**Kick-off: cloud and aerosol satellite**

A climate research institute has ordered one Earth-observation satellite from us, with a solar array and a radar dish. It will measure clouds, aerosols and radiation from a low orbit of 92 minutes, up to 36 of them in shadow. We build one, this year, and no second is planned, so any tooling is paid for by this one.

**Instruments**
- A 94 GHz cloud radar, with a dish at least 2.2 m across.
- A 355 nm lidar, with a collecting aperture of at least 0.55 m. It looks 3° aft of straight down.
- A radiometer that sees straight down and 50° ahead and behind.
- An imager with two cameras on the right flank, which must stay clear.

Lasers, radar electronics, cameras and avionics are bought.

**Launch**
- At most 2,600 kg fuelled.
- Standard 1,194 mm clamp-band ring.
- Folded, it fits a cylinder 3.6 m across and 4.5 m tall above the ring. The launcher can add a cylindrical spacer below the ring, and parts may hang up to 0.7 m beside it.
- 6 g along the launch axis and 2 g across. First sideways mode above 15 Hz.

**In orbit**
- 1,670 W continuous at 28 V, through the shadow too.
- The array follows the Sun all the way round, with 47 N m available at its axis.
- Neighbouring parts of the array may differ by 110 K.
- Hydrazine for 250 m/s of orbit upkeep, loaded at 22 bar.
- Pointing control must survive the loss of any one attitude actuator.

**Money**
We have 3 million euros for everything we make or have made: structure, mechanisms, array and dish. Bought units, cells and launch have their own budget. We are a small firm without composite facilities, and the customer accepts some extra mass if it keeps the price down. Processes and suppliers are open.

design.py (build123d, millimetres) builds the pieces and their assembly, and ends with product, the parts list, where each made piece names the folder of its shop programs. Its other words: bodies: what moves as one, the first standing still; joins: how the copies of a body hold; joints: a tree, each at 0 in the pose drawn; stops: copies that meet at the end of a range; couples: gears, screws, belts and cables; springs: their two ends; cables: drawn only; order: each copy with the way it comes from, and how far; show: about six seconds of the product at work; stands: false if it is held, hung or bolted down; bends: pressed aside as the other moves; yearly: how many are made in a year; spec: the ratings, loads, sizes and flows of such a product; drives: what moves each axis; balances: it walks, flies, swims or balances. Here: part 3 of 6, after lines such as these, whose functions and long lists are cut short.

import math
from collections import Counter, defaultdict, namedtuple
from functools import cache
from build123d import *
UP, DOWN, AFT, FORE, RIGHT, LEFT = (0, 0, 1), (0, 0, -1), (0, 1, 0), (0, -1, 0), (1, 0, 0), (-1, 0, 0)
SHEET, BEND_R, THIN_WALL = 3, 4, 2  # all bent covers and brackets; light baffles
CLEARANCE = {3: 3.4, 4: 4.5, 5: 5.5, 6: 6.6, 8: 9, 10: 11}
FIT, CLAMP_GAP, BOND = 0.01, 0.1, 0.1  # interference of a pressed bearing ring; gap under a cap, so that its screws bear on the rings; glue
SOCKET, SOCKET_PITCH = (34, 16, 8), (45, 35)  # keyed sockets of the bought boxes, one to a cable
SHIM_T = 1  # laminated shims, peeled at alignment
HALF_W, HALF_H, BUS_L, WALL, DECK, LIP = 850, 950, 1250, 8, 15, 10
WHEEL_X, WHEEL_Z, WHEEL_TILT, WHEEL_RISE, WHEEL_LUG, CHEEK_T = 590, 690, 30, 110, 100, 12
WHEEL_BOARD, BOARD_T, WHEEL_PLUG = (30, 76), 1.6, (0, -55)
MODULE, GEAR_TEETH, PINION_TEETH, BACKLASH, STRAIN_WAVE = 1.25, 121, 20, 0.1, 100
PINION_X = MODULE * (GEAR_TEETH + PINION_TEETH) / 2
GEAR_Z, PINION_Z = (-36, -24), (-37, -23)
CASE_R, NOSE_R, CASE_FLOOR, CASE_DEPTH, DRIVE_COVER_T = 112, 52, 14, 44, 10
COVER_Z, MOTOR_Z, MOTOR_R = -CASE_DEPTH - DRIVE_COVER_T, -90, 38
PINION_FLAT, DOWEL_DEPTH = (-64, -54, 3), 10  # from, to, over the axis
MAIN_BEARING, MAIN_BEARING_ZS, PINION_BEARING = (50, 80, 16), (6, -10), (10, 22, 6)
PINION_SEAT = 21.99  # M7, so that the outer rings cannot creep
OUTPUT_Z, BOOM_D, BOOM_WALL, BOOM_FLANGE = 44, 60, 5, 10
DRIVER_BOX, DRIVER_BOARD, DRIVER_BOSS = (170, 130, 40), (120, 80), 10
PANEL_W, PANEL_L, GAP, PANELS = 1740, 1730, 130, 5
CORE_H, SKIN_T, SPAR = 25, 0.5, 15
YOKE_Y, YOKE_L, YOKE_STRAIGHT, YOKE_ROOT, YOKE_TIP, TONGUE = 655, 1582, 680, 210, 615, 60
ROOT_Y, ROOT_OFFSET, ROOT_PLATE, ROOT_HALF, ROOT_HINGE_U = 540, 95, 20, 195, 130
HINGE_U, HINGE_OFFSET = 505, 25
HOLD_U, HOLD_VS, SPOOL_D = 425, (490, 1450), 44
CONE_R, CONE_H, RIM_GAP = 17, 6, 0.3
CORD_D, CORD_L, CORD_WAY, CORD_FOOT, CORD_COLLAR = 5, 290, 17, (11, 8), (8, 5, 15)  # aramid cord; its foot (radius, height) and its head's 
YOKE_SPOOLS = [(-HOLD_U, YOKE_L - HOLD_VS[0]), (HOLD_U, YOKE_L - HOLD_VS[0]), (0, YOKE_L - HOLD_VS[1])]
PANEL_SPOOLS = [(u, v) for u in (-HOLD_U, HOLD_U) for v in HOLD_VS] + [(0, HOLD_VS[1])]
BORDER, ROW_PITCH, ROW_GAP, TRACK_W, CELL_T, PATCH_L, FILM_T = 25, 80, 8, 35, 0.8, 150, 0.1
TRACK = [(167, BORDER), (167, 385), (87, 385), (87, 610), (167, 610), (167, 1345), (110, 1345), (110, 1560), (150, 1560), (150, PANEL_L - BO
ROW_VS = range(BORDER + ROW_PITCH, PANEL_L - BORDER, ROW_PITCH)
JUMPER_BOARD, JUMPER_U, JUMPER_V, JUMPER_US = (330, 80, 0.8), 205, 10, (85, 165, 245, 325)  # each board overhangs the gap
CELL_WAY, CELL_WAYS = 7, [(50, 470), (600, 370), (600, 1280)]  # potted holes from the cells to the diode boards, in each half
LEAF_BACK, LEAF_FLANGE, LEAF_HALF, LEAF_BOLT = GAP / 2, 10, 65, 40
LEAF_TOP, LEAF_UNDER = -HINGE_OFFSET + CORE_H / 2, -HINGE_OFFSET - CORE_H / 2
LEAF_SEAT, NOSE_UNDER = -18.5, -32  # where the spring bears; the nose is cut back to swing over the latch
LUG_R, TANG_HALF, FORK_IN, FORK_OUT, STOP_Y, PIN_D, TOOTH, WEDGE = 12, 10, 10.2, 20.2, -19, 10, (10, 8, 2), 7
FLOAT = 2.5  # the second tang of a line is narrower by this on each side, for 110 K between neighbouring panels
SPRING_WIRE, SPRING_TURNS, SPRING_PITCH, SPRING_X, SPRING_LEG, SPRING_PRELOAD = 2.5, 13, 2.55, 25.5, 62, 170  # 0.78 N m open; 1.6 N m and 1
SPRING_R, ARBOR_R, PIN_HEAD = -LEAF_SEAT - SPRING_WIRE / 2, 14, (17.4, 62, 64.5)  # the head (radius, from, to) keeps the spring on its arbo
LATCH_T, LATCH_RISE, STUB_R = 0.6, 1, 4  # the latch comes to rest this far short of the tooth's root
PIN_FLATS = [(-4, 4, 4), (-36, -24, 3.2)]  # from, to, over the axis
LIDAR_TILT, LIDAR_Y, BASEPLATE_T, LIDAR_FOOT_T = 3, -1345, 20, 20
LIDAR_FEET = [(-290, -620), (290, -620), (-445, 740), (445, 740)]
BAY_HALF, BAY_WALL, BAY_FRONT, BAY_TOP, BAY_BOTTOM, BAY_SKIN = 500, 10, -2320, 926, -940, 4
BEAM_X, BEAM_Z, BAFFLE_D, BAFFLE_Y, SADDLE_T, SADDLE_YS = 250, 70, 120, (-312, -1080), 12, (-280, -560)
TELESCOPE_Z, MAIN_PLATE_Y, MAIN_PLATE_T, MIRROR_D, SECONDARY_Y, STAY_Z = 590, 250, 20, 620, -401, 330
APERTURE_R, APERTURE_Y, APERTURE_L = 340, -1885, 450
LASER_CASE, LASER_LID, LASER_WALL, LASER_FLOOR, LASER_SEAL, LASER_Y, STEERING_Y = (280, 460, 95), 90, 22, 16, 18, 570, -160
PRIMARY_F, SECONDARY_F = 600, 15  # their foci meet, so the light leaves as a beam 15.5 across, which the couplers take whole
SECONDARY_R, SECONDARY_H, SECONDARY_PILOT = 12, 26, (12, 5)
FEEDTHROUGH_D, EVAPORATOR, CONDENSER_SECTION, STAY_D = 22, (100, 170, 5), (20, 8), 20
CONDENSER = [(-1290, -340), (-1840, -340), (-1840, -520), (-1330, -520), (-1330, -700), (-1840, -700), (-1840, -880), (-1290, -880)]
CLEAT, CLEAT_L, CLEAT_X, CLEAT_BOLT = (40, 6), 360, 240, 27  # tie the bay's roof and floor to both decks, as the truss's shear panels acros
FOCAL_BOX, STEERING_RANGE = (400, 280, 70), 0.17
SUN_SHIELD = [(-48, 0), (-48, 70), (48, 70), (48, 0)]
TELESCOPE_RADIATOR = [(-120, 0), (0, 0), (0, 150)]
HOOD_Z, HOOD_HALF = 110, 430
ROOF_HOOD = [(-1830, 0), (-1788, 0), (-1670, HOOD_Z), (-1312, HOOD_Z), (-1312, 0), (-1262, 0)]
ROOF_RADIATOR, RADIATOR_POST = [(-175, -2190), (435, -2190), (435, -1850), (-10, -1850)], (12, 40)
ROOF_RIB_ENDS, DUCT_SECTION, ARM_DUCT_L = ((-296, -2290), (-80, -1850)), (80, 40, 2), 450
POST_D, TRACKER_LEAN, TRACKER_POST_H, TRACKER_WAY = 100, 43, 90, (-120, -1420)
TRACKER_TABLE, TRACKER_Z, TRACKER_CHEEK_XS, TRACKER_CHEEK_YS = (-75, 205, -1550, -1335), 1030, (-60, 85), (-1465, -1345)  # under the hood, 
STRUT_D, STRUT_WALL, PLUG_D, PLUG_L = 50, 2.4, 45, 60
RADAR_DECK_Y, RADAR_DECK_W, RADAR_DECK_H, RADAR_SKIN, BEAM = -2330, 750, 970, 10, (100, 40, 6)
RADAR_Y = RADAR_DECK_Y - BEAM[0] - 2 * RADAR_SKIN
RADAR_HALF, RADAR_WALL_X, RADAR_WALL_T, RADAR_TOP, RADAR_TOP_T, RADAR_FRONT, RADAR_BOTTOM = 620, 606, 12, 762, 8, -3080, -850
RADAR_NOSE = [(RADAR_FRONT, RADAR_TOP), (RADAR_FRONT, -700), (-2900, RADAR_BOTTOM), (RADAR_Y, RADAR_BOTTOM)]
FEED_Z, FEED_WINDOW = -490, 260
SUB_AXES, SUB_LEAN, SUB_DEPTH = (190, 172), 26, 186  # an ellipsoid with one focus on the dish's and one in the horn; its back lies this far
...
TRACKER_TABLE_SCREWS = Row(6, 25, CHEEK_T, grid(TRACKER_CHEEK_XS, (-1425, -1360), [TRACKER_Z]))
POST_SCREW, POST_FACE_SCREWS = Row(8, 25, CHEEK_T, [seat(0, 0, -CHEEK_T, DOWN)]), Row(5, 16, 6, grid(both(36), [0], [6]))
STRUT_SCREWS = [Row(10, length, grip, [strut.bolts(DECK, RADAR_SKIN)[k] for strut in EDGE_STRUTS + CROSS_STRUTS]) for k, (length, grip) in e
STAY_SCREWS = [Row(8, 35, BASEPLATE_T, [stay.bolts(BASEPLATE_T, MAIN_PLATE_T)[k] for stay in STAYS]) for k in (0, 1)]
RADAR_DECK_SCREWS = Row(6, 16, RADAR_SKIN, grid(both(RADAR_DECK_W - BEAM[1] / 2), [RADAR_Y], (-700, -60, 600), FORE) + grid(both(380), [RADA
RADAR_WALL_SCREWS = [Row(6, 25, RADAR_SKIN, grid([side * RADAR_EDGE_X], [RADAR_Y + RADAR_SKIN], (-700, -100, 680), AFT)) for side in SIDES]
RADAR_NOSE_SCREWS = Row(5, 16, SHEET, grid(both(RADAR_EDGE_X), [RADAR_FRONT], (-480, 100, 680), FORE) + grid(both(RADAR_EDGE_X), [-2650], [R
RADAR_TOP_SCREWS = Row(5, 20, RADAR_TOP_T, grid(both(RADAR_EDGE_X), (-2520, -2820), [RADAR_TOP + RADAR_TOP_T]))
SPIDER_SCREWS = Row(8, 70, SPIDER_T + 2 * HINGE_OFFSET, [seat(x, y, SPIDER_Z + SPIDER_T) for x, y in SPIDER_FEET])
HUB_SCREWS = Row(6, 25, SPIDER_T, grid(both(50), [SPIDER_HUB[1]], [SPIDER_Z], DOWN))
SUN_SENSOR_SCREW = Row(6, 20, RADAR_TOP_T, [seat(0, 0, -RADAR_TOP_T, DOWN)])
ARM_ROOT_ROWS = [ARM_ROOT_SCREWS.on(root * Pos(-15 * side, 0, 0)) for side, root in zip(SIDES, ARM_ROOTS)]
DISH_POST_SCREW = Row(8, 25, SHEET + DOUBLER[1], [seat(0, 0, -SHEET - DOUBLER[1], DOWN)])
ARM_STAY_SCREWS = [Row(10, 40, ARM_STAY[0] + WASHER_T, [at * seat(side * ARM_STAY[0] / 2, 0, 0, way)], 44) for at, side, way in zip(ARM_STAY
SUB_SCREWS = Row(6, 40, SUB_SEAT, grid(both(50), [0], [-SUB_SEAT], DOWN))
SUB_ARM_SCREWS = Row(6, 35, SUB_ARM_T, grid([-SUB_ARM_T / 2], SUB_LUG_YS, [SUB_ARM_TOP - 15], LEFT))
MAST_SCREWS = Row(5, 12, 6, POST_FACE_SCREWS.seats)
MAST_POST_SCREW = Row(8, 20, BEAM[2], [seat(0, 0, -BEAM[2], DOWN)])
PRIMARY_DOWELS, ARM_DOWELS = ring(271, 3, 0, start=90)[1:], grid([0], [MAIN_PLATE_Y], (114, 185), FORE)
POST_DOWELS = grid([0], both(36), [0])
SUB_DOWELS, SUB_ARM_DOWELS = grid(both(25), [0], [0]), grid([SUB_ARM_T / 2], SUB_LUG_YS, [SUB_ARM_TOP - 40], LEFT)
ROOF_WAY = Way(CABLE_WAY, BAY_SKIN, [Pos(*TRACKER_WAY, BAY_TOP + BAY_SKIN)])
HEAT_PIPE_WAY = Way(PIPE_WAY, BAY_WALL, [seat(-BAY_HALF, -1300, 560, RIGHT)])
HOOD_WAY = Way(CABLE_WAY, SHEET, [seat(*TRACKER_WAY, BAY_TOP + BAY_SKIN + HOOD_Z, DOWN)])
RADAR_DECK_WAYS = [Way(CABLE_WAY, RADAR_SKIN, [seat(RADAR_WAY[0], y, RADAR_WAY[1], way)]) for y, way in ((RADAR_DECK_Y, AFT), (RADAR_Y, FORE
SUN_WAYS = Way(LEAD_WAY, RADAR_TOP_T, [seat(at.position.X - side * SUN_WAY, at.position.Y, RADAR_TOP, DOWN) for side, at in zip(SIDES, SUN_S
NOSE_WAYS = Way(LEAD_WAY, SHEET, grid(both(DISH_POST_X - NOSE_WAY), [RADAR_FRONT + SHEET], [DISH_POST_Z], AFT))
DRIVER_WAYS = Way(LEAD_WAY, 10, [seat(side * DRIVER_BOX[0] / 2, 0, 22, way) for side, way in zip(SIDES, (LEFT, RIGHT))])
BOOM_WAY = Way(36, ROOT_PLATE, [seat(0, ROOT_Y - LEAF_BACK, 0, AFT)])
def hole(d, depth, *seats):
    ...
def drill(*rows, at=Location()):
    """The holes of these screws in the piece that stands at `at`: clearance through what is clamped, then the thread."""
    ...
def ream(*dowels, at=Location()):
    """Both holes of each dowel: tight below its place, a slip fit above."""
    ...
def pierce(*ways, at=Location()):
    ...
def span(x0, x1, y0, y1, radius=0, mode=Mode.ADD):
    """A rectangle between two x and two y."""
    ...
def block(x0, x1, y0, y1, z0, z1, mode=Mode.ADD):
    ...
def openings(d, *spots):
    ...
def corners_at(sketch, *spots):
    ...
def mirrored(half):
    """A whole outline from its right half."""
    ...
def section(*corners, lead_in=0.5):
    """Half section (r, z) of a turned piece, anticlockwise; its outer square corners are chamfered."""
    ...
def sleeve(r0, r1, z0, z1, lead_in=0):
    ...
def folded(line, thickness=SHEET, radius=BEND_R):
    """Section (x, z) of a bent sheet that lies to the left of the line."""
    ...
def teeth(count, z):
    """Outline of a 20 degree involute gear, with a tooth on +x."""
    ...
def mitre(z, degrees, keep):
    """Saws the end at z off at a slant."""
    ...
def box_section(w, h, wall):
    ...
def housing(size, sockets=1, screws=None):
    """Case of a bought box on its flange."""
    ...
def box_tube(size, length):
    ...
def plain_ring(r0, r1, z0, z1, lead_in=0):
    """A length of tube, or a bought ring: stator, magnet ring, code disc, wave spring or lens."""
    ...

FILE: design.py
def make_drive_pinion():
    r, width = (PINION_BEARING[0] + FIT) / 2, PINION_BEARING[2]
    with BuildPart() as pinion:
        revolve(section((0, -64), (3.98, -64), (3.98, -CASE_DEPTH - width), (r, -CASE_DEPTH - width), (r, -CASE_DEPTH), (6.5, -CASE_DEPTH), (6.5, -CASE_FLOOR),
                        (r, -CASE_FLOOR), (r, width - CASE_FLOOR), (0, width - CASE_FLOOR), lead_in=0.3), Axis.Z)
        extrude(teeth(PINION_TEETH, PINION_Z[0]), PINION_Z[1] - PINION_Z[0])
        block(PINION_FLAT[2], 5, -5, 5, *PINION_FLAT[:2], Mode.SUBTRACT)  # the flat that the flexspline drives
    return pinion.part


def make_drive_cover():
    with BuildPart() as cover:
        with BuildSketch(Plane.XY.offset(COVER_Z)) as plan:
            Circle(CASE_R)
            with Locations(PINION):
                Circle(MOTOR_R + 2)
            fillet([v for v in plan.vertices() if abs(v.Y) > 1], 12)
            openings(52, (0, 0))
        extrude(amount=DRIVE_COVER_T)
        hole(PINION_SEAT, DRIVE_COVER_T, Pos(PINION_X, 0, -CASE_DEPTH))
        hole(4.02, DRIVE_COVER_T, *[Pos(0, 0, 8) * spot for spot in DRIVE_DOWELS])
        drill(DRIVE_COVER_SCREWS, MOTOR_SCREWS.on(PINION), SLIP_RING_SCREWS)
    return cover.part


def make_dowel():
    with BuildPart() as dowel:
        revolve(sleeve(0, 2, 0, 16, lead_in=0.4), Axis.Z)
    return dowel.part


def make_reducer_housing():
    """Its spigot stands in the pinion bearing's own bore, which centres the strain wave set on the pinion."""
    spigot, bearing = PINION_SEAT / 2 - 0.01, -CASE_DEPTH - PINION_BEARING[2] - CLAMP_GAP
    with BuildPart() as barrel:
        revolve(section((25.01, MOTOR_Z), (MOTOR_R, MOTOR_Z), (MOTOR_R, COVER_Z), (spigot, COVER_Z), (spigot, bearing), (8.5, bearing), (8.5, COVER_Z - 3), (18.8, COVER_Z - 3),
                        (18.8, MOTOR_Z + 12), (25.01, MOTOR_Z + 12)), Axis.Z)
        drill(SPLINE_SCREWS, MOTOR_SCREWS)
    return barrel.part


def make_circular_spline():
    with BuildPart() as spline:
        revolve(sleeve(18.1, 25, MOTOR_Z + 6, MOTOR_Z + 12), Axis.Z)
        drill(SPLINE_SCREWS)
    return spline.part


def make_flexspline():
    with BuildPart() as cup:
        revolve(section((17.3, MOTOR_Z + 6), (17.9, MOTOR_Z + 6), (17.9, -58), (7.5, -58), (7.5, -54), (4, -54), (4, -64), (7.5, -64), (7.5, -60), (17.3, -60), lead_in=0), Axis.Z)
        block(3.02, 5, -4, 4, -64, -54)
    return cup.part


def make_wave_generator():
    with BuildPart() as cam:
        revolve(section((3.02, MOTOR_Z + 3), (7, MOTOR_Z + 3), (7, MOTOR_Z + 6), (17.1, MOTOR_Z + 6), (17.1, MOTOR_Z + 12), (3.02, MOTOR_Z + 12), lead_in=0), Axis.Z)
        block(2.52, 4, -3, 3, MOTOR_Z + 3, MOTOR_Z + 12)
    return cam.part


def make_stepper_stator():
    """With the encoder in its rear cap."""
    with BuildPart() as motor:
        revolve(section((0, -80), (22, -80), (22, -60), (28, -60), (28, -5), (MOTOR_R, -5), (MOTOR_R, 0), (25, 0), (25, 2), (3.03, 2), (3.03, -8), (15.3, -8), (15.3, -52), (3.03, -52), (3.03, -70), (0, -70), lead_in=0), Axis.Z)
        drill(MOTOR_SCREWS, at=Pos(0, 0, MOTOR_Z))
    return motor.part


def make_stepper_rotor():
    with BuildPart() as rotor:
        revolve(section((0, -69), (3, -69), (3, -51.9), (15, -51.9), (15, -8.1), (3, -8.1), (3, 12), (0, 12), lead_in=0), Axis.Z)
        block(2.5, 4, -3, 3, 3, 12, Mode.SUBTRACT)
    return rotor.part


def make_slip_ring_stator():
    with BuildPart() as stator:
        revolve(section((0, -96), (36, -96), (36, -4), (46, -4), (46, 0), (15.05, 0), (15.05, -8), (24.2, -8), (24.2, -88), (0, -88), lead_in=0), Axis.Z)
        drill(SLIP_RING_SCREWS, at=Pos(0, 0, COVER_Z))
    return stator.part


def make_slip_ring_rotor():
    with BuildPart() as rotor:
        revolve(section((0, -87.9), (24, -87.9), (24, -8.1), (14.97, -8.1), (14.97, GEAR_Z[1] - COVER_Z), (11, GEAR_Z[1] - COVER_Z), (11, 0), (0, 0), lead_in=0), Axis.Z)
    return rotor.part


def make_driver_case():
    length, width, height = DRIVER_BOX
    with BuildPart() as case:
        with BuildSketch():
            RectangleRounded(length, width, 6)
        extrude(amount=height)
        with BuildSketch(Plane.XY.offset(4)):
            RectangleRounded(length - 20, width - 20, 6.5)
        extrude(amount=height, mode=Mode.SUBTRACT)
        with Locations(*DRIVER_BOARD_SCREWS.on(Pos(0, 0, -BOARD_T)).seats):
            Cylinder(4, DRIVER_BOSS - 4, align=(Align.CENTER, Align.CENTER, Align.MAX))
        pierce(DRIVER_WAYS)
        drill(DRIVER_FEET, DRIVER_BOARD_SCREWS)
    return case.part


def make_driver_lid():
    with BuildPart() as lid:
        with BuildSketch():
            RectangleRounded(*DRIVER_BOX[:2], 6)
        extrude(amount=SHEET)
        drill(DRIVER_FEET, at=Pos(0, 0, DRIVER_BOX[2]))
    return lid.part


def make_driver_board():
    with BuildPart() as board:
        with BuildSketch():
            Rectangle(*DRIVER_BOARD)
            openings(3.2, *[tuple(spot.position)[:2] for spot in DRIVER_BOARD_SCREWS.seats])
        extrude(amount=BOARD_T)
    return board.part


# Boom and hinges
def make_boom_fitting():
    spigot = BOOM_D / 2 - BOOM_WALL - BOND
    with BuildPart() as fitting:
        revolve(section((18, 0), (50, 0), (50, BOOM_FLANGE), (spigot, BOOM_FLANGE), (spigot, 60), (18, 60)), Axis.Z)
        drill(BOOM_SCREWS)
    return fitting.part


def make_boom():
    return plain_ring(BOOM_D / 2 - BOOM_WALL, BOOM_D / 2, 0, BOOM_YS[1] - BOOM_YS[0] - 2 * BOOM_FLANGE)


def make_root_bracket():
    top = ROOT_OFFSET + LEAF_TOP
    with BuildPart() as bracket:
        with BuildSketch():
            Polygon(*mirrored([(45, -55), (ROOT_HALF, 45), (ROOT_HALF, top)]), align=None)
            fillet(vertices(), 6)
        extrude(amount=ROOT_PLATE)
        pierce(BOOM_WAY, at=ROOT_BRACKET)
        drill(CLEVIS_SCREWS.on(*ROOT_HINGES), BOOM_SCREWS._replace(reach=30).on(seat(0, BOOM_YS[1], 0, FORE)), at=ROOT_BRACKET)
    return bracket.part


def leaf_plan(half, nose, radius):
    """The T that both leaves of a hinge are in plan: a flange on the panel's edge, and a stem."""
    with BuildSketch(Plane.XY.offset(LEAF_UNDER)) as plan:
        span(-LEAF_HALF, LEAF_HALF, -LEAF_BACK, LEAF_FLANGE - LEAF_BACK)
        span(-half, half, -LEAF_BACK, nose)
        fillet(corners_at(plan, *[(x, LEAF_FLANGE - LEAF_BACK) for x in both(half)]), 6.5)
        if radius:
            fillet(corners_at(plan, *[(x, nose) for x in both(half)]), radius)
    return plan.sketch


def spring_seats(half):
    """Lowers the flange on both sides of the stem."""
    for x0, x1 in ((-LEAF_HALF, -half), (half, LEAF_HALF)):
        block(x0, x1, -LEAF_BACK, -LUG_R, LEAF_SEAT, LEAF_TOP, Mode.SUBTRACT)


def lug(half):
    with BuildSketch(Plane.YZ.offset(-half)) as side:
        Circle(LUG_R)
        span(-LUG_R, LUG_R, LEAF_TOP, 0)
    return side.sketch


def make_hinge_clevis():
    """The end of its slot is the stop of the open hinge."""
    with BuildPart() as clevis:
        extrude(leaf_plan(FORK_OUT, LUG_R, 0), CORE_H)
        spring_seats(FORK_OUT)
        extrude(lug(FORK_OUT), 2 * FORK_OUT)
        with BuildSketch(Plane.XY.offset(LEAF_UNDER)):
            span(-FORK_IN, FORK_IN, STOP_Y, 3 * LUG_R, 6.5)
        extrude(amount=LUG_R - LEAF_UNDER, mode=Mode.SUBTRACT)
        hole(PIN_D, 2 * FORK_OUT, seat(FORK_OUT, 0, 0, RIGHT))
        drill(CLEVIS_SCREWS, LATCH_SCREWS, DAMPER_SCREW)
    return clevis.part


def tang(half):
    with BuildPart() as leaf:
        extrude(leaf_plan(half, -STOP_Y, 7), CORE_H)
        spring_seats(half)
        extrude(lug(half), 2 * half)
        block(-half, half, TOOTH[1] / 2, -STOP_Y, LEAF_UNDER, NOSE_UNDER, Mode.SUBTRACT)
        hole(PIN_D, 2 * half, seat(half, 0, 0, RIGHT))
        hole(4, LUG_R, Pos(0, 0, LUG_R))
        drill(CLEVIS_SCREWS)
    return leaf.part


def wedge_y(depth):
    """The tooth's flank, at a depth under its root."""
    return TOOTH[1] / 2 + (TOOTH[2] - depth) * tand(WEDGE)


def make_hinge_tang():
    """In the last 25 degrees its tooth presses the latch aside with 3 N. Then the window slides up the tooth's self-locking wedge, and holds the hinge on its stop."""
    width, length, height = TOOTH
    with BuildPart() as leaf:
        add(tang(TANG_HALF))
        with BuildSketch(Plane.YZ):
            Polygon((-wedge_y(0), LEAF_UNDER), (-wedge_y(height), LEAF_UNDER - height), (length / 2, LEAF_UNDER - height), (length / 2, LEAF_UNDER), align=None)
        extrude(amount=width / 2, both=True)
    return leaf.part


def make_floating_tang():
    return tang(TANG_HALF - FLOAT)


def make_hinge_pin():
    """Arbor for the spring, journal, and a stub for the damper; the flats take the set screw and the damper's rotor."""
    (head, neck, top), shoulder = PIN_HEAD, FORK_OUT + FLOAT + 0.5
    with BuildPart() as pin:
        revolve(section((0, -36), (STUB_R - 0.03, -36), (STUB_R - 0.03, -FORK_OUT), (PIN_D / 2 - 0.04, -FORK_OUT), (PIN_D / 2 - 0.04, shoulder), (ARBOR_R, shoulder),
                        (ARBOR_R, neck), (head, neck), (head, top), (0, top), lead_in=0.4), Axis.Z)
        for start, end, height in PIN_FLATS:
            block(-6, 6, height, 6, start, end, Mode.SUBTRACT)
    return pin.part


def make_set_screw():
    with BuildPart() as screw:
        revolve(sleeve(0, 2, -8, 0, lead_in=0.45), Axis.Z)
        with BuildSketch():
            RegularPolygon(1, 6, major_radius=False)
        extrude(amount=-3, mode=Mode.SUBTRACT)
    return screw.part


def make_hinge_spring():
    """A leg presses on each leaf's flange, and folding winds it tighter."""
    length, wire = SPRING_TURNS * SPRING_PITCH, SPRING_WIRE / 2
    with BuildPart() as spring:
        with BuildSketch(Plane.XZ):
            span(SPRING_R - wire, SPRING_R + wire, -wire, length + wire, 0.9 * wire)
        revolve(axis=Axis.Z)
        with Locations(seat(0, -SPRING_R, 0, LEFT), seat(0, -SPRING_R, length, RIGHT)):
            Cylinder(wire - 0.01, SPRING_LEG, align=(Align.CENTER, Align.CENTER, Align.MIN))
    return spring.part


def make_hinge_latch():
    """Drawn flat; as it sits, the wedge holds it 1 aside. That place is set in its screw holes."""
    with BuildPart() as leaf:
        with BuildSketch():
            span(-TANG_HALF, TANG_HALF, -54, 18, 2)
            span(-TOOTH[0] / 2 - 0.7, TOOTH[0] / 2 + 0.7, -TOOTH[1] / 2 - 1, wedge_y(LATCH_RISE), mode=Mode.SUBTRACT)
        extrude(amount=LATCH_T)
        drill(LATCH_SCREWS, at=Pos(0, 0, LEAF_UNDER - LATCH_T))
    return leaf.part


def make_damper_case():
    with BuildPart() as case:
        with BuildSketch():
            Circle(16)
            with Locations((-14, HINGE_OFFSET / 2)):
                SlotCenterToCenter(math.hypot(28, HINGE_OFFSET), 12, -math.degrees(math.atan2(HINGE_OFFSET, 28)))
        extrude(amount=3)
        with BuildSketch(Plane.XY.offset(3)):
            Circle(16)
        extrude(amount=29)
        revolve(section((0, 0), (6.05, 0), (6.05, 6), (12, 6), (12, 28), (0, 28), lead_in=0), Axis.Z, mode=Mode.SUBTRACT)
        drill(DAMPER_SCREW, at=DAMPER)
    return case.part


def make_damper_rotor():
    with BuildPart() as rotor:
        revolve(section((STUB_R, 4), (6, 4), (6, 6.1), (11.8, 6.1), (11.8, 27.9), (0, 27.9), (0, 17), (STUB_R, 17), lead_in=0), Axis.Z)
        block(-3, 3, -5, -PIN_FLATS[1][2] - 0.02, 4, 17)
    return rotor.part


# Yoke and panels
def yoke_plan(y0, y1):
    with BuildSketch() as plan:
        Polygon(*mirrored([(YOKE_ROOT, 0), (YOKE_TIP, YOKE_L - YOKE_STRAIGHT), (YOKE_TIP, YOKE_L)]), align=None)
        span(-PANEL_W, PANEL_W, y0, y1, mode=Mode.INTERSECT)
        openings(SPOOL_D + 2 * BOND, *YOKE_SPOOLS)
    return plan.sketch


def make_yoke_skin():
    with BuildPart() as skin:
        extrude(yoke_plan(0, YOKE_L), SKIN_T)
    return skin.part


def make_yoke_core():
    with BuildPart() as core:
        extrude(yoke_plan(TONGUE, YOKE_L - SPAR), CORE_H)
    return core.part


def make_yoke_fitting():
    """Its tongue is bonded between the yoke's skins, and its upright takes the root hinges."""
    with BuildPart() as fitting:
        with BuildSketch(Plane.YZ):
            span(0, YOKE_Y + TONGUE - ROOT_Y - LEAF_BACK, -CORE_H / 2, CORE_H / 2)
            span(0, ROOT_PLATE, 0, ROOT_OFFSET + LEAF_TOP)
        extrude(amount=ROOT_HALF, both=True)
        drill(TANG_SCREWS.on(*ROOT_HINGES), at=YOKE_FITTING)
    return fitting.part


def spar(half):
    with BuildPart() as bar:
        block(-half, half, -SPAR / 2, SPAR / 2, -CORE_H / 2, CORE_H / 2)
        hole(6, SPAR, *grid([u + du for u in both(HINGE_U) for du in both(LEAF_BOLT)], [SPAR / 2], [0], AFT))
    return bar.part


def make_yoke_spar():
    return spar(YOKE_TIP)


def make_panel_spar():
    return spar(PANEL_W / 2)


def make_panel_skin():
    """Half of a skin, as the laser is narrower than a panel"""
    with BuildPart() as skin:
        with BuildSketch():
            span(0, PANEL_W / 2, 0, PANEL_L)
            openings(CELL_WAY, *CELL_WAYS)
            openings(SPOOL_D + 2 * BOND, *PANEL_SPOOLS)
        extrude(amount=SKIN_T)
    return skin.part


def make_panel_core():
    with BuildPart() as core:
        with BuildSketch():
            span(-PANEL_W / 2, PANEL_W / 2, SPAR, PANEL_L - SPAR)
            openings(CELL_WAY, *mirrored(CELL_WAYS))
            openings(SPOOL_D + 2 * BOND, *PANEL_SPOOLS)
        extrude(amount=CORE_H)
    return core.part


def cone(z):
    """Outline (r, z) of a spool's or release's outer end."""
    return [(SPOOL_D / 2, z), (CONE_R, z), (CONE_R - CONE_H, z + CONE_H), (CORD_WAY / 2, z + CONE_H)]


def cup(z):
    """The inner end; its rim and floor stay clear, so that only the flank bears."""
    depth = CONE_H + 0.5
    return [(CORD_WAY / 2, z + depth), (CONE_R - depth, z + depth), (CONE_R - RIM_GAP, z + RIM_GAP), (SPOOL_D / 2, z + RIM_GAP)]


def make_spool():
    """The folded panels rest on each other's spools, which are bonded in with the stack closed."""
    with BuildPart() as spool:
        revolve(section(*cup(-HINGE_OFFSET), *cone(HINGE_OFFSET)), Axis.Z)
    return spool.part


def make_end_spool():
    """The nut draws the cord's head up to the shoulder, which stretches the cord by 2, to 10 kN."""
    bore, shoulder = 5.25, CORD_COLLAR[2]
    with BuildPart() as spool:
        revolve(section(*cup(-HINGE_OFFSET), (SPOOL_D / 2, HINGE_OFFSET), (bore, HINGE_OFFSET), (bore, shoulder), (CORD_WAY / 2, shoulder), lead_in=0), Axis.Z)
        chamfer(spool.edges().filter_by(GeomType.CIRCLE).group_by(SortBy.RADIUS)[-1], 0.5)
    return spool.part


def make_cord_head():
    """It stays on the outer panel, and draws the cut cord out through the spools."""
    r, low, high = CORD_COLLAR
    with BuildPart() as head:
        revolve(section((0, low), (r, low), (r, high), (5, high), (5, HINGE_OFFSET + 17), (0, HINGE_OFFSET + 17)), Axis.Z)
        with BuildSketch(Plane.XY.offset(HINGE_OFFSET + 17)):
            RegularPolygon(2.5, 6, major_radius=False)
        extrude(amount=-5, mode=Mode.SUBTRACT)
    return head.part


def make_panel_film():
    """Insulates the cells from the aluminium skin."""
    with BuildPart() as film:
        with BuildSketch():
            span(-PANEL_W / 2, PANEL_W / 2, 0, PANEL_L)
            openings(CELL_WAY, *mirrored(CELL_WAYS))
            openings(SPOOL_D + 2 * BOND, *PANEL_SPOOLS)
        extrude(amount=FILM_T)
    return film.part

def make_jumper_board():
    with BuildPart() as board:
        Box(*JUMPER_BOARD, align=(Align.CENTER, Align.CENTER, Align.MIN))
    return board.part


def make_right_cells():
    edge = PANEL_W / 2 - BORDER
    with BuildPart() as cells:
        with BuildSketch():
            Polygon(*parallel(TRACK, -TRACK_W / 2), (edge, PANEL_L - BORDER), (edge, BORDER), align=None)
            with Locations(*[(HOLD_U, v) for v in HOLD_VS]):
                Rectangle(70, PATCH_L, mode=Mode.SUBTRACT)
            with Locations(*[(515, v) for v in ROW_VS]):
                Rectangle(636, ROW_GAP, mode=Mode.SUBTRACT)
        extrude(amount=CELL_T)
    return cells.part


def make_left_cells():
    with BuildPart() as cells:
        add(mirror(make_right_cells(), Plane.YZ, Mode.PRIVATE))
    return cells.part


def make_middle_cells():
    with BuildPart() as cells:
        with BuildSketch():
            Polygon(*mirrored(parallel(TRACK, TRACK_W / 2)), align=None)
            with Locations((0, HOLD_VS[1])):
                Rectangle(120, PATCH_L, mode=Mode.SUBTRACT)
            for v in ROW_VS:
                half = 57 if 360 < v < 640 else 80 if v > 1320 else 137
                span(-half, half, v - ROW_GAP / 2, v + ROW_GAP / 2, mode=Mode.SUBTRACT)
        extrude(amount=CELL_T)
    return cells.part


def make_diode_board():
    with BuildPart() as board:
        block(-35, 35, -85, 85, 0, 2)
        with GridLocations(30, 40, 2, 4):
            Box(12, 20, 4, align=(Align.CENTER, Align.CENTER, Align.MIN))
    return board.part


# Struts: tubes with a tapped plug bonded into each end
def strut_tube(strut):
    with BuildPart() as tube:
        revolve(sleeve(STRUT_D / 2 - STRUT_WALL, STRUT_D / 2, -STRUT_D, strut.length() + STRUT_D), Axis.Z)
        mitre(0, strut.mitres()[0], Keep.TOP)
        mitre(strut.length(), strut.mitres()[1], Keep.BOTTOM)
    return tube.part


def strut_plug(strut, screws):
    with BuildPart() as plug:
        revolve(sleeve(0, PLUG_D / 2, -PLUG_D, PLUG_L), Axis.Z)
        mitre(0, strut.mitres()[0], Keep.TOP)
        drill(screws._replace(seats=strut.bolts(screws.grip, 0)[:1]), at=strut.frame())
    return plug.part


def make_edge_strut():
    return strut_tube(EDGE_STRUTS[0])


def make_cross_strut():
    return strut_tube(CROSS_STRUTS[0])


def make_telescope_stay():
    return strut_tube(STAYS[0])


def make_edge_plug():
    return strut_plug(EDGE_STRUTS[0], STRUT_SCREWS[0])


def make_cross_plug():
    return strut_plug(CROSS_STRUTS[0], STRUT_SCREWS[0])


def make_stay_plug():
    return strut_plug(STAYS[0], STAY_SCREWS[0])


# Lidar
def lidar_foot(k):
    """A blade whose top is sloped to the lidar's tilt."""
    height = lambda dz: -LIDAR_Y - BUS_L - BASEPLATE_T / cosd(LIDAR_TILT) + (LIDAR_FEET[k][1] - dz) * tand(LIDAR_TILT)
    with BuildPart() as foot:
        with BuildSketch():
            Polygon((-55, 0), (55, 0), (55, -height(55)), (-55, -height(-55)), align=None)
            fillet(vertices(), 3)
        extrude(amount=LIDAR_FOOT_T)
        drill(FOOT_SCREWS, BASEPLATE_SCREWS.on(LIDAR), at=LIDAR_FOOT_ATS[k])
    return foot.part


def make_short_foot():
    return lidar_foot(0)


def make_tall_foot():
    return lidar_foot(2)


def make_lidar_baseplate():
    with BuildPart() as plate:
        with BuildSketch():
            Polygon(*mirrored([(345, -700), (485, 100), (485, 810), (440, 850)]), align=None)
            fillet(vertices(), 10)
            with Locations(*[tuple((head * EVAPORATOR_AT).position)[:2] for head in LASER_HEADS]):
                RectangleRounded(EVAPORATOR[0] + 10, EVAPORATOR[1] + 10, 5, mode=Mode.SUBTRACT)
        extrude(amount=BASEPLATE_T)
        drill(BASEPLATE_SCREWS, MAIN_PLATE_SCREWS, SADDLE_SCREWS.on(*SADDLES[0], *SADDLES[1]), LASER_HEAD_SCREWS.on(*LASER_HEADS), STAY_SCREWS[0], TRACKER_CHEEK_SCREWS, at=BASEPLATE)
    return plate.part


def make_telescope_plate():
    """Silicon carbide like the arm and both mirrors, so that the telescope keeps its focus as it warms."""
    with BuildPart() as plate:
        with BuildSketch():
            Polygon(*mirrored([(170, 0), (170, 140), (480, 280), (480, 380), (360, 520), (360, 840), (160, 935)]), align=None)
            fillet(vertices(), 10)
            openings(60, (0, TELESCOPE_Z))
        extrude(amount=MAIN_PLATE_T)
        drill(MAIN_PLATE_SCREWS, PRIMARY_SCREWS.on(PRIMARY), ARM_SCREWS, STAY_SCREWS[1], FOCAL_SCREWS.on(FOCAL_AT), TELESCOPE_RADIATOR_SCREWS.on(TELESCOPE_RADIATOR_AT), at=MAIN_PLATE)
        ream(*ARM_DOWELS, *[PRIMARY * spot for spot in PRIMARY_DOWELS], at=MAIN_PLATE)
    return plate.part


def make_primary_mirror():
    """It stands on three pads."""
    with BuildPart() as primary:
        revolve(section((30, 15), (MIRROR_D / 2, 15), *[(r, 40 + r * r / (4 * PRIMARY_F)) for r in range(MIRROR_D // 2, 29, -40)], lead_in=0), Axis.Z)
        with Locations(*PRIMARY_SCREWS.on(Pos(0, 0, MAIN_PLATE_T)).seats):
            Cylinder(25, 15, align=(Align.CENTER, Align.CENTER, Align.MAX))
        drill(PRIMARY_SCREWS)
        ream(*PRIMARY_DOWELS)
    return primary.part


def make_secondary_arm():
    """Both seats are ground parallel to each other. The shim under the mirror is lapped until the telescope is in focus."""
    face = SECONDARY_Y - SHIM_T
    with BuildPart() as arm:
        with BuildSketch():
            Polygon((MAIN_PLATE_Y, 100), (MAIN_PLATE_Y, 260), (120, 260), (face, TELESCOPE_Z - 70), (face, TELESCOPE_Z + 25),
                    (SECONDARY_Y - 30, TELESCOPE_Z + 25), (SECONDARY_Y - 30, TELESCOPE_Z - 110), (60, 100), align=None)
            fillet(vertices(), 4)
        extrude(amount=MAIN_PLATE_T)
        hole(SECONDARY_PILOT[0] + 0.02, SECONDARY_PILOT[1] + 1, SECONDARY_ARM.inverse() * SECONDARY)
        drill(ARM_SCREWS, SECONDARY_SCREW, at=SECONDARY_ARM)
        ream(*ARM_DOWELS, at=SECONDARY_ARM)
    return arm.part


def make_secondary_mirror():
    pilot, length = SECONDARY_PILOT[0] / 2, SECONDARY_PILOT[1]
    face = [(r, SECONDARY_H - r * r / (4 * SECONDARY_F)) for r in range(SECONDARY_R, -1, -2)]
    with BuildPart() as secondary:
        revolve(section((0, -length), (pilot, -length), (pilot, 0), (SECONDARY_R, 0), *face, lead_in=0), Axis.Z)
        drill(SECONDARY_SCREW, at=SECONDARY)
    return secondary.part


def make_sun_shield():
    with BuildPart() as shield:
        extrude(folded(SUN_SHIELD), 48, both=True)
        drill(SECONDARY_SCREW, at=SUN_SHIELD_AT)
    return shield.part


def make_telescope_radiator():
    with BuildPart() as radiator:
        extrude(folded(TELESCOPE_RADIATOR), 130, both=True)
        drill(TELESCOPE_RADIATOR_SCREWS)
    return radiator.part


def tray(length, width, height, wall, floor):
    with BuildPart() as case:
        with BuildSketch():
            RectangleRounded(length, width, 12)
        extrude(amount=height)
        with BuildSketch(Plane.XY.offset(floor)):
            RectangleRounded(length - 2 * wall, width - 2 * wall, 15)
        extrude(amount=height, mode=Mode.SUBTRACT)
    return case.part


def make_focal_housing():
    with BuildPart() as case:
        add(tray(*FOCAL_BOX, 14, 10))
        hole(20, 14, *COUPLERS, ALIGNMENT_CAMERA)
        drill(FOCAL_SCREWS)
    return case.part


def make_fold_mirror():
    with BuildPart() as prism:
        with BuildSketch(Plane.XZ):
            Polygon((-20, 0), (20, 0), (20, 5), (-20, 45), align=None)
        extrude(amount=20, both=True)
    return prism.part


def make_spectral_filter():
    """Splitters, relay prism, quarter-wave plates and etalon, contacted into one block."""
    with BuildPart() as prisms:
        with BuildSketch():
            Polygon((50, -20), (120, -20), (120, 20), (85, 20), (85, 78), (165, 78), (165, 112), (50, 112), (42, 25), align=None)
            span(104, 114, 73, 117)
        extrude(amount=45)
    return prisms.part


def make_fibre_coupler():
    with BuildPart() as coupler:
        revolve(section((0, -18), (9.9, -18), (9.9, 0), (14, 0), (14, 6), (5, 12), (5, 25), (0, 25), lead_in=0), Axis.Z)
    return coupler.part


def make_alignment_camera():
    with BuildPart() as unit:
        revolve(section((0, -14), (9.9, -14), (9.9, 0), (20, 0), (20, 40), (0, 40), lead_in=0), Axis.Z)
    return unit.part


def seal_plan(width):
    """A band along the line of the laser head's O-ring, inside the screws."""
    with BuildSketch(Plane.XY.offset(LASER_CASE[2])) as band:
        for grown, mode in ((width, Mode.ADD), (-width, Mode.SUBTRACT)):
            RectangleRounded(*[size - 2 * LASER_SEAL + grown for size in LASER_CASE[:2]], 19 + grown / 2, mode=mode)
    return band.sketch


def make_laser_seal():
    """Squeezed from 2 to 1.6."""
    with BuildPart() as seal:
        extrude(seal_plan(2).moved(Pos(0, 0, -0.8)), 1, both=True)
        chamfer(seal.edges().filter_by(Plane.XY), 0.55)
    return seal.part


def make_laser_case():
    with BuildPart() as case:
        add(tray(*LASER_CASE, LASER_WALL, LASER_FLOOR))
        extrude(seal_plan(2.6), -1.6, mode=Mode.SUBTRACT)
        hole(20, LASER_WALL, LASER_WINDOW)
        hole(FEEDTHROUGH_D, LASER_WALL, LASER_PLUG)
        drill(LASER_HEAD_SCREWS, LASER_SCREWS.on(LASER_AT), STEERING_SCREWS.on(STEERING), EVAPORATOR_SCREWS.on(EVAPORATOR_AT))
    return case.part


def make_laser_lid():
    """Hollow below, ribbed above."""
    with BuildPart() as lid:
        add(tray(*LASER_CASE[:2], LASER_LID, LASER_WALL, 25))
        with BuildSketch():
            with GridLocations(62, 72, 4, 6):
                RectangleRounded(56, 66, 10.5)
        extrude(amount=15, mode=Mode.SUBTRACT)
        drill(LASER_HEAD_SCREWS, at=seat(0, 0, LASER_CASE[2] + LASER_LID, DOWN))
    return lid.part


def make_laser():
    """Its beam leaves the turning head sideways, onto the steering mirror."""
    with BuildPart() as laser:
        housing(LASER, sockets=0)
        with Locations(LASER_SOCKET):
            Box(*SOCKET, align=(Align.CENTER, Align.CENTER, Align.MIN))
        block(60, 90, STEERING_Y - 75, -LASER[1] / 2, BEAM_Z - LASER_FLOOR - 20, BEAM_Z - LASER_FLOOR + 20)
    return laser.part


def make_evaporator():
    """Saddle, wick and reservoir of the loop heat pipe that takes a laser's 250 W to the lidar radiator."""
    width, length, flange = EVAPORATOR
    with BuildPart() as unit:
        block(-width / 2, width / 2, -length / 2, length / 2, 0, flange)
        block(-14, 14, -length / 2, length / 2, flange, 30)
        with Locations(seat(0, -length / 2, 22, AFT)):
            Cylinder(16, 50, align=(Align.CENTER, Align.CENTER, Align.MIN))
        drill(EVAPORATOR_SCREWS)
    return unit.part


def make_condenser():
    """One channel for each laser's loop."""
    width, height = CONDENSER_SECTION
    with BuildPart() as serpentine:
        with BuildSketch() as plan:
            sides = [parallel(CONDENSER, shift) for shift in both(width / 2)]
            Polygon(*sides[0], *reversed(sides[1]), align=None)
            fillet(corners_at(plan, *sides[0][1:-1], *sides[1][1:-1]), 2 * width)
        extrude(amount=height)
    return serpentine.part


def make_steering_base():
    with BuildPart() as base:
        block(-36, 36, -10, 30, LASER_FLOOR - BEAM_Z, LASER_FLOOR + 8 - BEAM_Z)
        block(-8, 8, -8, 14, LASER_FLOOR - BEAM_Z, 30)
        block(-8, 8, -8, 8, -22.1, 22.1, Mode.SUBTRACT)
        hole(4.06, 56, Pos(0, 0, 28))
        drill(STEERING_SCREWS)
    return base.part


def make_steering_gimbal():
    with BuildPart() as gimbal:
        Box(44, 8, 44)
        Cylinder(2, 54)
        Box(32.2, 8, 34, mode=Mode.SUBTRACT)
        hole(3.06, 44, seat(22, 0, 0, RIGHT))
    return gimbal.part


def make_steering_mirror():
    with BuildPart() as glass:
        Box(32, 6, 30)
        Cylinder(1.5, 42, rotation=(0, 90, 0))
    return glass.part


def saddle(bore, *rows):
    with BuildPart() as plate:
        with BuildSketch():
            span(-80, 80, 0, BEAM_Z)
            with Locations((0, BEAM_Z)):
                Circle(80)
            span(-90, 90, -20, 0, mode=Mode.SUBTRACT)
            openings(bore, (0, BEAM_Z))
        extrude(amount=SADDLE_T)
        drill(SADDLE_SCREWS, *rows)
    return plate.part


def make_expander_saddle():
    return saddle(99.6, EXPANDER_SCREWS.on(Pos(0, BEAM_Z, SADDLE_T)))


def make_baffle_saddle():
    return saddle(BAFFLE_D + 0.4)


def make_beam_expander():
    spigot = BAFFLE_D / 2 - THIN_WALL - BOND
    with BuildPart() as barrel:
        revolve(section((17.5, -120), (25, -120), (25, -90), (49.5, -60), (49.5, 0), (68, 0), (68, 20), (spigot, 20), (spigot, 55), (50.1, 55), (50.1, 35), (44, 35), (44, -50), (17.5, -50)), Axis.Z)
        drill(EXPANDER_SCREWS)
    return barrel.part


def make_emission_baffle():
    return plain_ring(BAFFLE_D / 2 - THIN_WALL, BAFFLE_D / 2, 0, BAFFLE_Y[0] - BAFFLE_Y[1])


def make_receiver_baffle():
    return plain_ring(APERTURE_R - THIN_WALL, APERTURE_R, 0, APERTURE_L)


def make_bay_wall():
    with BuildPart() as wall:
        with BuildSketch():
            span(BAY_FRONT, -BUS_L, BAY_BOTTOM, BAY_TOP)
        extrude(amount=BAY_WALL)
        drill(BAY_WALL_SCREWS[0], ROOF_SCREWS, FLOOR_SCREWS, WALL_CLEAT_SCREWS.on(WALL_CLEATS[0]), *feet_of(BAY_UNITS[0]), at=BAY_WALLS[0])
    return wall.part


def make_left_bay_wall():
    with BuildPart() as wall:
        add(make_bay_wall())
        drill(RADIATOR_STAY_SCREWS[1], at=BAY_WALLS[0])
        pierce(HEAT_PIPE_WAY, at=BAY_WALLS[0])
    return wall.part


def make_radiator_stay():
    with BuildPart() as bar:
        revolve(sleeve(0, STAY_D / 2, 0, RADIATOR_STAY_L), Axis.Z)
        drill(*RADIATOR_STAY_SCREWS, at=RADIATOR_STAYS[0])
    return bar.part


def make_shear_cleat():
    leg, wall = CLEAT
    with BuildPart() as angle:
        with BuildSketch():
            span(0, leg, 0, wall)
            span(0, wall, 0, leg)
        extrude(amount=CLEAT_L / 2, both=True)
        drill(CLEAT_SCREWS, SKIN_SCREWS)
    return angle.part


def make_bay_roof():
    with BuildPart() as roof:
        with BuildSketch():
            Polygon(*mirrored([(520, BAY_FRONT), (680, -BUS_L)]), align=None)
            for x in TRACKER_CHEEK_XS:
                span(x - CHEEK_T / 2 - 3, x + CHEEK_T / 2 + 3, TRACKER_CHEEK_YS[0] - 3, TRACKER_CHEEK_YS[1] + 3, 3, Mode.SUBTRACT)
        extrude(amount=BAY_SKIN)
        pierce(ROOF_WAY, at=BAY_ROOF)
        drill(ROOF_SCREWS, SKIN_SCREWS.on(*AFT_CLEATS[:2], *FORE_CLEATS[:2]), HOOD_SCREWS.on(HOOD_AT), ROOF_RADIATOR_SCREWS.on(*RADIATOR_POSTS), at=BAY_ROOF)
    return roof.part


def make_bay_floor():
    beam_y = LIDAR_Y - BEAM_Z / cosd(LIDAR_TILT) - BAY_BOTTOM * tand(LIDAR_TILT)
    with BuildPart() as floor:
        with BuildSketch():
            Polygon(*mirrored([(560, BAY_FRONT), (745, -BUS_L - LIP - 1)]), align=None)
            openings(2 * APERTURE_R + 0.4, (0, APERTURE_Y))
            openings(BAFFLE_D + 10, *[(x, beam_y) for x in both(BEAM_X)])
        extrude(amount=BAY_SKIN)
        drill(FLOOR_SCREWS, SKIN_SCREWS.on(*AFT_CLEATS[2:], *FORE_CLEATS[2:]), at=BAY_FLOOR)
    return floor.part


def make_lidar_radiator():
    with BuildPart() as plate:
        with BuildSketch():
            Polygon((-1160, -HALF_H), (-1160, -100), (-1700, -100), (-2000, -400), (-2000, -HALF_H), align=None)
            fillet(vertices(), 10)
            openings(14, *[(spot.position.Y, spot.position.Z) for spot in WALL_SCREWS["left"].seats])
        extrude(amount=BAY_SKIN)
        drill(LIDAR_RADIATOR_SCREWS, RADIATOR_STAY_SCREWS[0], at=LIDAR_RADIATOR)
    return plate.part


def make_roof_hood():
    with BuildPart() as hood:
        extrude(folded(ROOF_HOOD), HOOD_HALF, both=True)
        pierce(HOOD_WAY, at=HOOD_AT)
        drill(HOOD_SCREWS)
        drill(HOOD_CLEAT_SCREWS.on(*AFT_CLEATS[:2]), at=HOOD_AT)
        hole(POST_D + 4, TRACKER_POST_H, *[HOOD_AT.inverse() * place * Pos(0, 0, TRACKER_POST_H) for place in TRACKER_POSTS])
    return hood.part


def make_roof_radiator():
    with BuildPart() as radiator:
        with BuildSketch():
            Polygon(*ROOF_RADIATOR, align=None)
            fillet(vertices(), 10)
        extrude(amount=SHEET)
        drill(ROOF_RADIATOR_SCREWS.on(*RADIATOR_POSTS), at=ROOF_RADIATOR_AT)
    return radiator.part


def make_radiator_post():
    return plain_ring(CLEARANCE[4] / 2, RADIATOR_POST[0] / 2, 0, RADIATOR_POST[1])


def make_roof_rib():
    return box_tube(DUCT_SECTION, round(ROOF_RIB_RUN.length))


def make_tracker_cheek():
    """Stands on the lidar's baseplate, and rises through the roof without touching it."""
    (fore, aft), top = TRACKER_CHEEK_YS, TRACKER_Z - CHEEK_T
    on_baseplate = lambda z, out=0: (LIDAR_Y - z * tand(LIDAR_TILT) - out, z)
    with BuildPart() as cheek:
        with BuildSketch():
            Polygon(on_baseplate(690), on_baseplate(860), (aft, 900), (aft, top), (fore, top), (fore, 860), on_baseplate(690, 30), align=None)
            fillet(vertices(), 3)
        extrude(amount=CHEEK_T)
        drill(TRACKER_CHEEK_SCREWS.on(LIDAR), TRACKER_TABLE_SCREWS, at=TRACKER_CHEEKS[0])
    return cheek.part


def make_tracker_table():
    with BuildPart() as table:
        with BuildSketch():
            span(*TRACKER_TABLE, 10)
        extrude(amount=CHEEK_T)
        drill(TRACKER_TABLE_SCREWS, POST_SCREW.on(*TRACKER_POSTS), at=TRACKER_TABLE_AT)
        ream(*[place * spot for place in TRACKER_POSTS for spot in POST_DOWELS], at=TRACKER_TABLE_AT)
    return table.part


def make_sensor_post():
    face = POST_FACE * Rot(0, 0, 90)
    with BuildPart() as bar:
        revolve(sleeve(0, POST_D / 2, 0, TRACKER_POST_H + POST_D), Axis.Z)
        mitre(TRACKER_POST_H, -TRACKER_LEAN, Keep.BOTTOM)
        drill(POST_SCREW, MAST_POST_SCREW, POST_FACE_SCREWS.on(face))
        ream(*POST_DOWELS, *[face * spot for spot in POST_DOWELS])
    return bar.part


def make_star_tracker():
    with BuildPart() as tracker:
        revolve(section((0, 0), (44, 0), (44, 6), (28, 6), (28, 70), (30, 80), (30, 170), (27, 170), (20, 90), (0, 90), lead_in=0), Axis.Z)
        drill(POST_FACE_SCREWS)
        ream(*POST_DOWELS)
    return tracker.part


def make_tracker_baffle():
    with BuildPart() as cone:
        revolve(section((30.1, 0), (34, 0), (34, 20), (58, 75), (58, 80), (53, 80), (30.1, 24)), Axis.Z)
    return cone.part


# Radar
def radar_deck_plan():
    with BuildSketch() as plan:
        Rectangle(2 * RADAR_DECK_W, 2 * RADAR_DECK_H)
    return plan.sketch


def make_radar_deck_back():
    with BuildPart() as plate:
        extrude(radar_deck_plan(), RADAR_SKIN)
        drill(STRUT_SCREWS[1], CLEAT_SCREWS.on(*FORE_CLEATS, *WALL_CLEATS), at=RADAR_AFT_SKIN)
        pierce(RADAR_DECK_WAYS[0], at=RADAR_AFT_SKIN)
    return plate.part


def make_radar_deck_face():
    with BuildPart() as plate:
        extrude(radar_deck_plan(), RADAR_SKIN)
        drill(RADAR_DECK_SCREWS, *RADAR_WALL_SCREWS, *feet_of(RADAR_DECK_UNITS), *ARM_ROOT_ROWS, at=RADAR_FRONT_SKIN)
        pierce(RADAR_DECK_WAYS[1], at=RADAR_FRONT_SKIN)
    return plate.part


def beam(length, place, *rows):
    with BuildPart() as tube:
        extrude(box_section(*BEAM), length / 2, both=True)
        drill(*rows, at=place)
    return tube.part


def make_bottom_beam():
    return beam(2 * RADAR_DECK_W, CROSS_BEAMS[0], RADAR_DECK_SCREWS)


def make_top_beam():
    with BuildPart() as tube:
        add(beam(2 * RADAR_DECK_W, CROSS_BEAMS[1], RADAR_DECK_SCREWS, MAST_POST_SCREW.on(MAST_POST)))
        hole(15, BEAM[2], CROSS_BEAMS[1].inverse() * MAST_POST * seat(0, 0, -BEAM[1], DOWN))  # lets the post's screw and its key in
        ream(*[MAST_POST * spot for spot in POST_DOWELS], at=CROSS_BEAMS[1])
    return tube.part


def make_left_beam():
    return beam(2 * (RADAR_DECK_H - BEAM[1]), SIDE_BEAMS[0], RADAR_DECK_SCREWS, MAST_SCREWS.on(*MAST_FEET[2:]))


def make_right_beam():
    return beam(2 * (RADAR_DECK_H - BEAM[1]), SIDE_BEAMS[1], RADAR_DECK_SCREWS)


def make_harness_duct():
    return beam(DUCT_L, DUCT, MAST_SCREWS.on(MAST_FEET[0]))


def make_mast_foot():
    spigot = MAST_D / 2 - MAST_WALL - BOND
    with BuildPart() as foot:
        revolve(section((10, 0), (44, 0), (44, 6), (spigot, 6), (spigot, 30), (10, 30)), Axis.Z)
        drill(MAST_SCREWS)
    return foot.part


def make_short_mast():
    return plain_ring(MAST_D / 2 - MAST_WALL, MAST_D / 2, 0, MAST_LS[0])


def make_long_mast():
    return plain_ring(MAST_D / 2 - MAST_WALL, MAST_D / 2, 0, MAST_LS[1])


def mast_head(length):
    spigot = MAST_D / 2 - MAST_WALL - BOND
    with BuildPart() as head:
        revolve(section((0, -20), (spigot, -20), (spigot, 0), (30, 0), (30, length - 15), (18, length), (0, length), lead_in=0), Axis.Z)
    return head.part


def make_sun_sensor():
    with BuildPart() as sensor:
        revolve(section((0, 0), (35, 0), (35, 30), (55, 45), (55, 80), (40, 100), (0, 100), lead_in=0), Axis.Z)
        drill(SUN_SENSOR_SCREW)
    return sensor.part


def make_radar_wall():
    inside = parallel(RADAR_NOSE, SHEET)
    with BuildPart() as wall:
        with BuildSketch() as side:
            Polygon(*inside, (RADAR_Y, RADAR_TOP), align=None)
            fillet(corners_at(side, *inside[1:3]), 3 * BEND_R)
        extrude(amount=RADAR_WALL_T)
        drill(RADAR_WALL_SCREWS[0], RADAR_NOSE_SCREWS, RADAR_TOP_SCREWS, ARM_STAY_SCREWS[0], *feet_of(RADAR_UNITS[0]), at=RADAR_WALLS[0])
    return wall.part


def make_radar_nose():
    with BuildPart() as nose:
        extrude(folded(RADAR_NOSE), RADAR_HALF, both=True)
        hole(FEED_WINDOW, SHEET, seat(RADAR_FRONT, 0, FEED_Z, LEFT))
        drill(RADAR_NOSE_SCREWS, DISH_POST_SCREW.on(*DISH_POSTS), at=RADAR_NOSE_AT)
        pierce(NOSE_WAYS, at=RADAR_NOSE_AT)
    return nose.part


def make_radar_top():
    with BuildPart() as top:
        with BuildSketch():
            span(-RADAR_HALF, RADAR_HALF, RADAR_FRONT, RADAR_Y)
        extrude(amount=RADAR_TOP_T)
        pierce(SUN_WAYS, at=RADAR_TOP_AT)
        drill(RADAR_TOP_SCREWS, SPIDER_SCREWS, SUN_SENSOR_SCREW.on(*SUN_SENSORS), at=RADAR_TOP_AT)
    return top.part

def make_spider():
    hub = Vector(SPIDER_HUB)
    with BuildPart() as spider:
        with BuildSketch():
            Circle(80)
            for foot in SPIDER_FEET:
                leg = Vector(foot) - hub
                with Locations(leg / 2):
                    SlotCenterToCenter(leg.length, 34, math.degrees(math.atan2(leg.Y, leg.X)))
        extrude(amount=SPIDER_T)
        drill(SPIDER_SCREWS, HUB_SCREWS, at=Pos(*SPIDER_HUB, SPIDER_Z))
    return spider.part


def make_spider_post():
    return plain_ring(CLEARANCE[8] / 2, 15, -HINGE_OFFSET, HINGE_OFFSET, 1)


def make_spider_hub():
    with BuildPart() as hub:
        with BuildSketch():
            RegularPolygon(118, 6)
            fillet(vertices(), 5)
        extrude(amount=20)
        drill(HUB_SCREWS, at=Pos(*SPIDER_HUB, SPIDER_Z + SPIDER_T))
    return hub.part


def make_radar_feed():
    """Its horn looks straight down on the subreflector, 31 degrees each way, and its lug carries the subreflector's post."""
    _, _, place = RADAR_DECK_UNITS[1]
    mouth = place.inverse() * Location(Plane(HORN, RIGHT, UP))
    underside, (fore, aft) = -FEED[1] / 2, SUB_ARM_YS
    with BuildPart() as feed:
        housing(FEED, PLUGGED["Radar feed"][0])
        with Locations(mouth):
            Cone(9, 5, 25, align=(Align.CENTER, Align.CENTER, Align.MIN))
            Cylinder(5, underside - mouth.position.Y, align=(Align.CENTER, Align.CENTER, Align.MIN))
        block(SUB_ARM_T / 2, 3 * SUB_ARM_T / 2, underside - 60, underside, RADAR_Y - aft, RADAR_Y - fore)
        drill(SUB_ARM_SCREWS, at=place)
        ream(*SUB_ARM_DOWELS, at=place)
    return feed.part


def make_subreflector_post():
    """Hangs from the feed, so that horn and subreflector stay aligned whatever the thin nose does."""
    width = SUB_ARM_YS[1] - SUB_ARM_YS[0]
    on_seat = lambda x, z: tuple((SUB_ARM.inverse() * SUB * Pos(x, 0, z)).position)[:2]
    along = lambda point, y: (y, point[1] + (y - point[0]) * tand(SUB_LEAN))
    tip, heel = on_seat(-SUB_BACK[1][0], 0), on_seat(-SUB_BACK[1][0], -SUB_SEAT)
    knees = along(tip, 0), along(heel, width - 30)
    with BuildPart() as post:
        with BuildSketch() as side:
            Polygon((0, 0), knees[0], tip, heel, knees[1], (width, -75), (width, 0), align=None)
            fillet(corners_at(side, *knees), 15)
        extrude(amount=SUB_ARM_T)
        drill(SUB_ARM_SCREWS, SUB_SCREWS.on(SUB), at=SUB_ARM)
        ream(*SUB_ARM_DOWELS, *[SUB * spot for spot in SUB_DOWELS], at=SUB_ARM)
    return post.part


def make_subreflector():
    major, minor = SUB_AXES
    with BuildPart() as bowl:
        revolve(section(*SUB_BACK, (0, SUB_BACK[-1][1]), lead_in=0), Axis.Z)
        with BuildSketch(Plane.XY.offset(SUB_DEPTH)):
            Ellipse(major, minor)
            span(-major - 1, major + 1, -minor - 1, 0, mode=Mode.SUBTRACT)
        revolve(axis=Axis((0, 0, SUB_DEPTH), RIGHT), mode=Mode.SUBTRACT)
        drill(SUB_SCREWS)
        ream(*SUB_DOWELS)
    return bowl.part


def make_dish_post():
    """Carries a launch lock of the dish."""
    with BuildPart() as bar:
        revolve(sleeve(0, DISH_POST_D / 2, 0, DISH_POST_L), Axis.Z)
        drill(DISH_POST_SCREW)
        hole(LOCK_STUD[0], LOCK_STUD[1] + 3, Pos(0, 0, DISH_POST_L))
    return bar.part
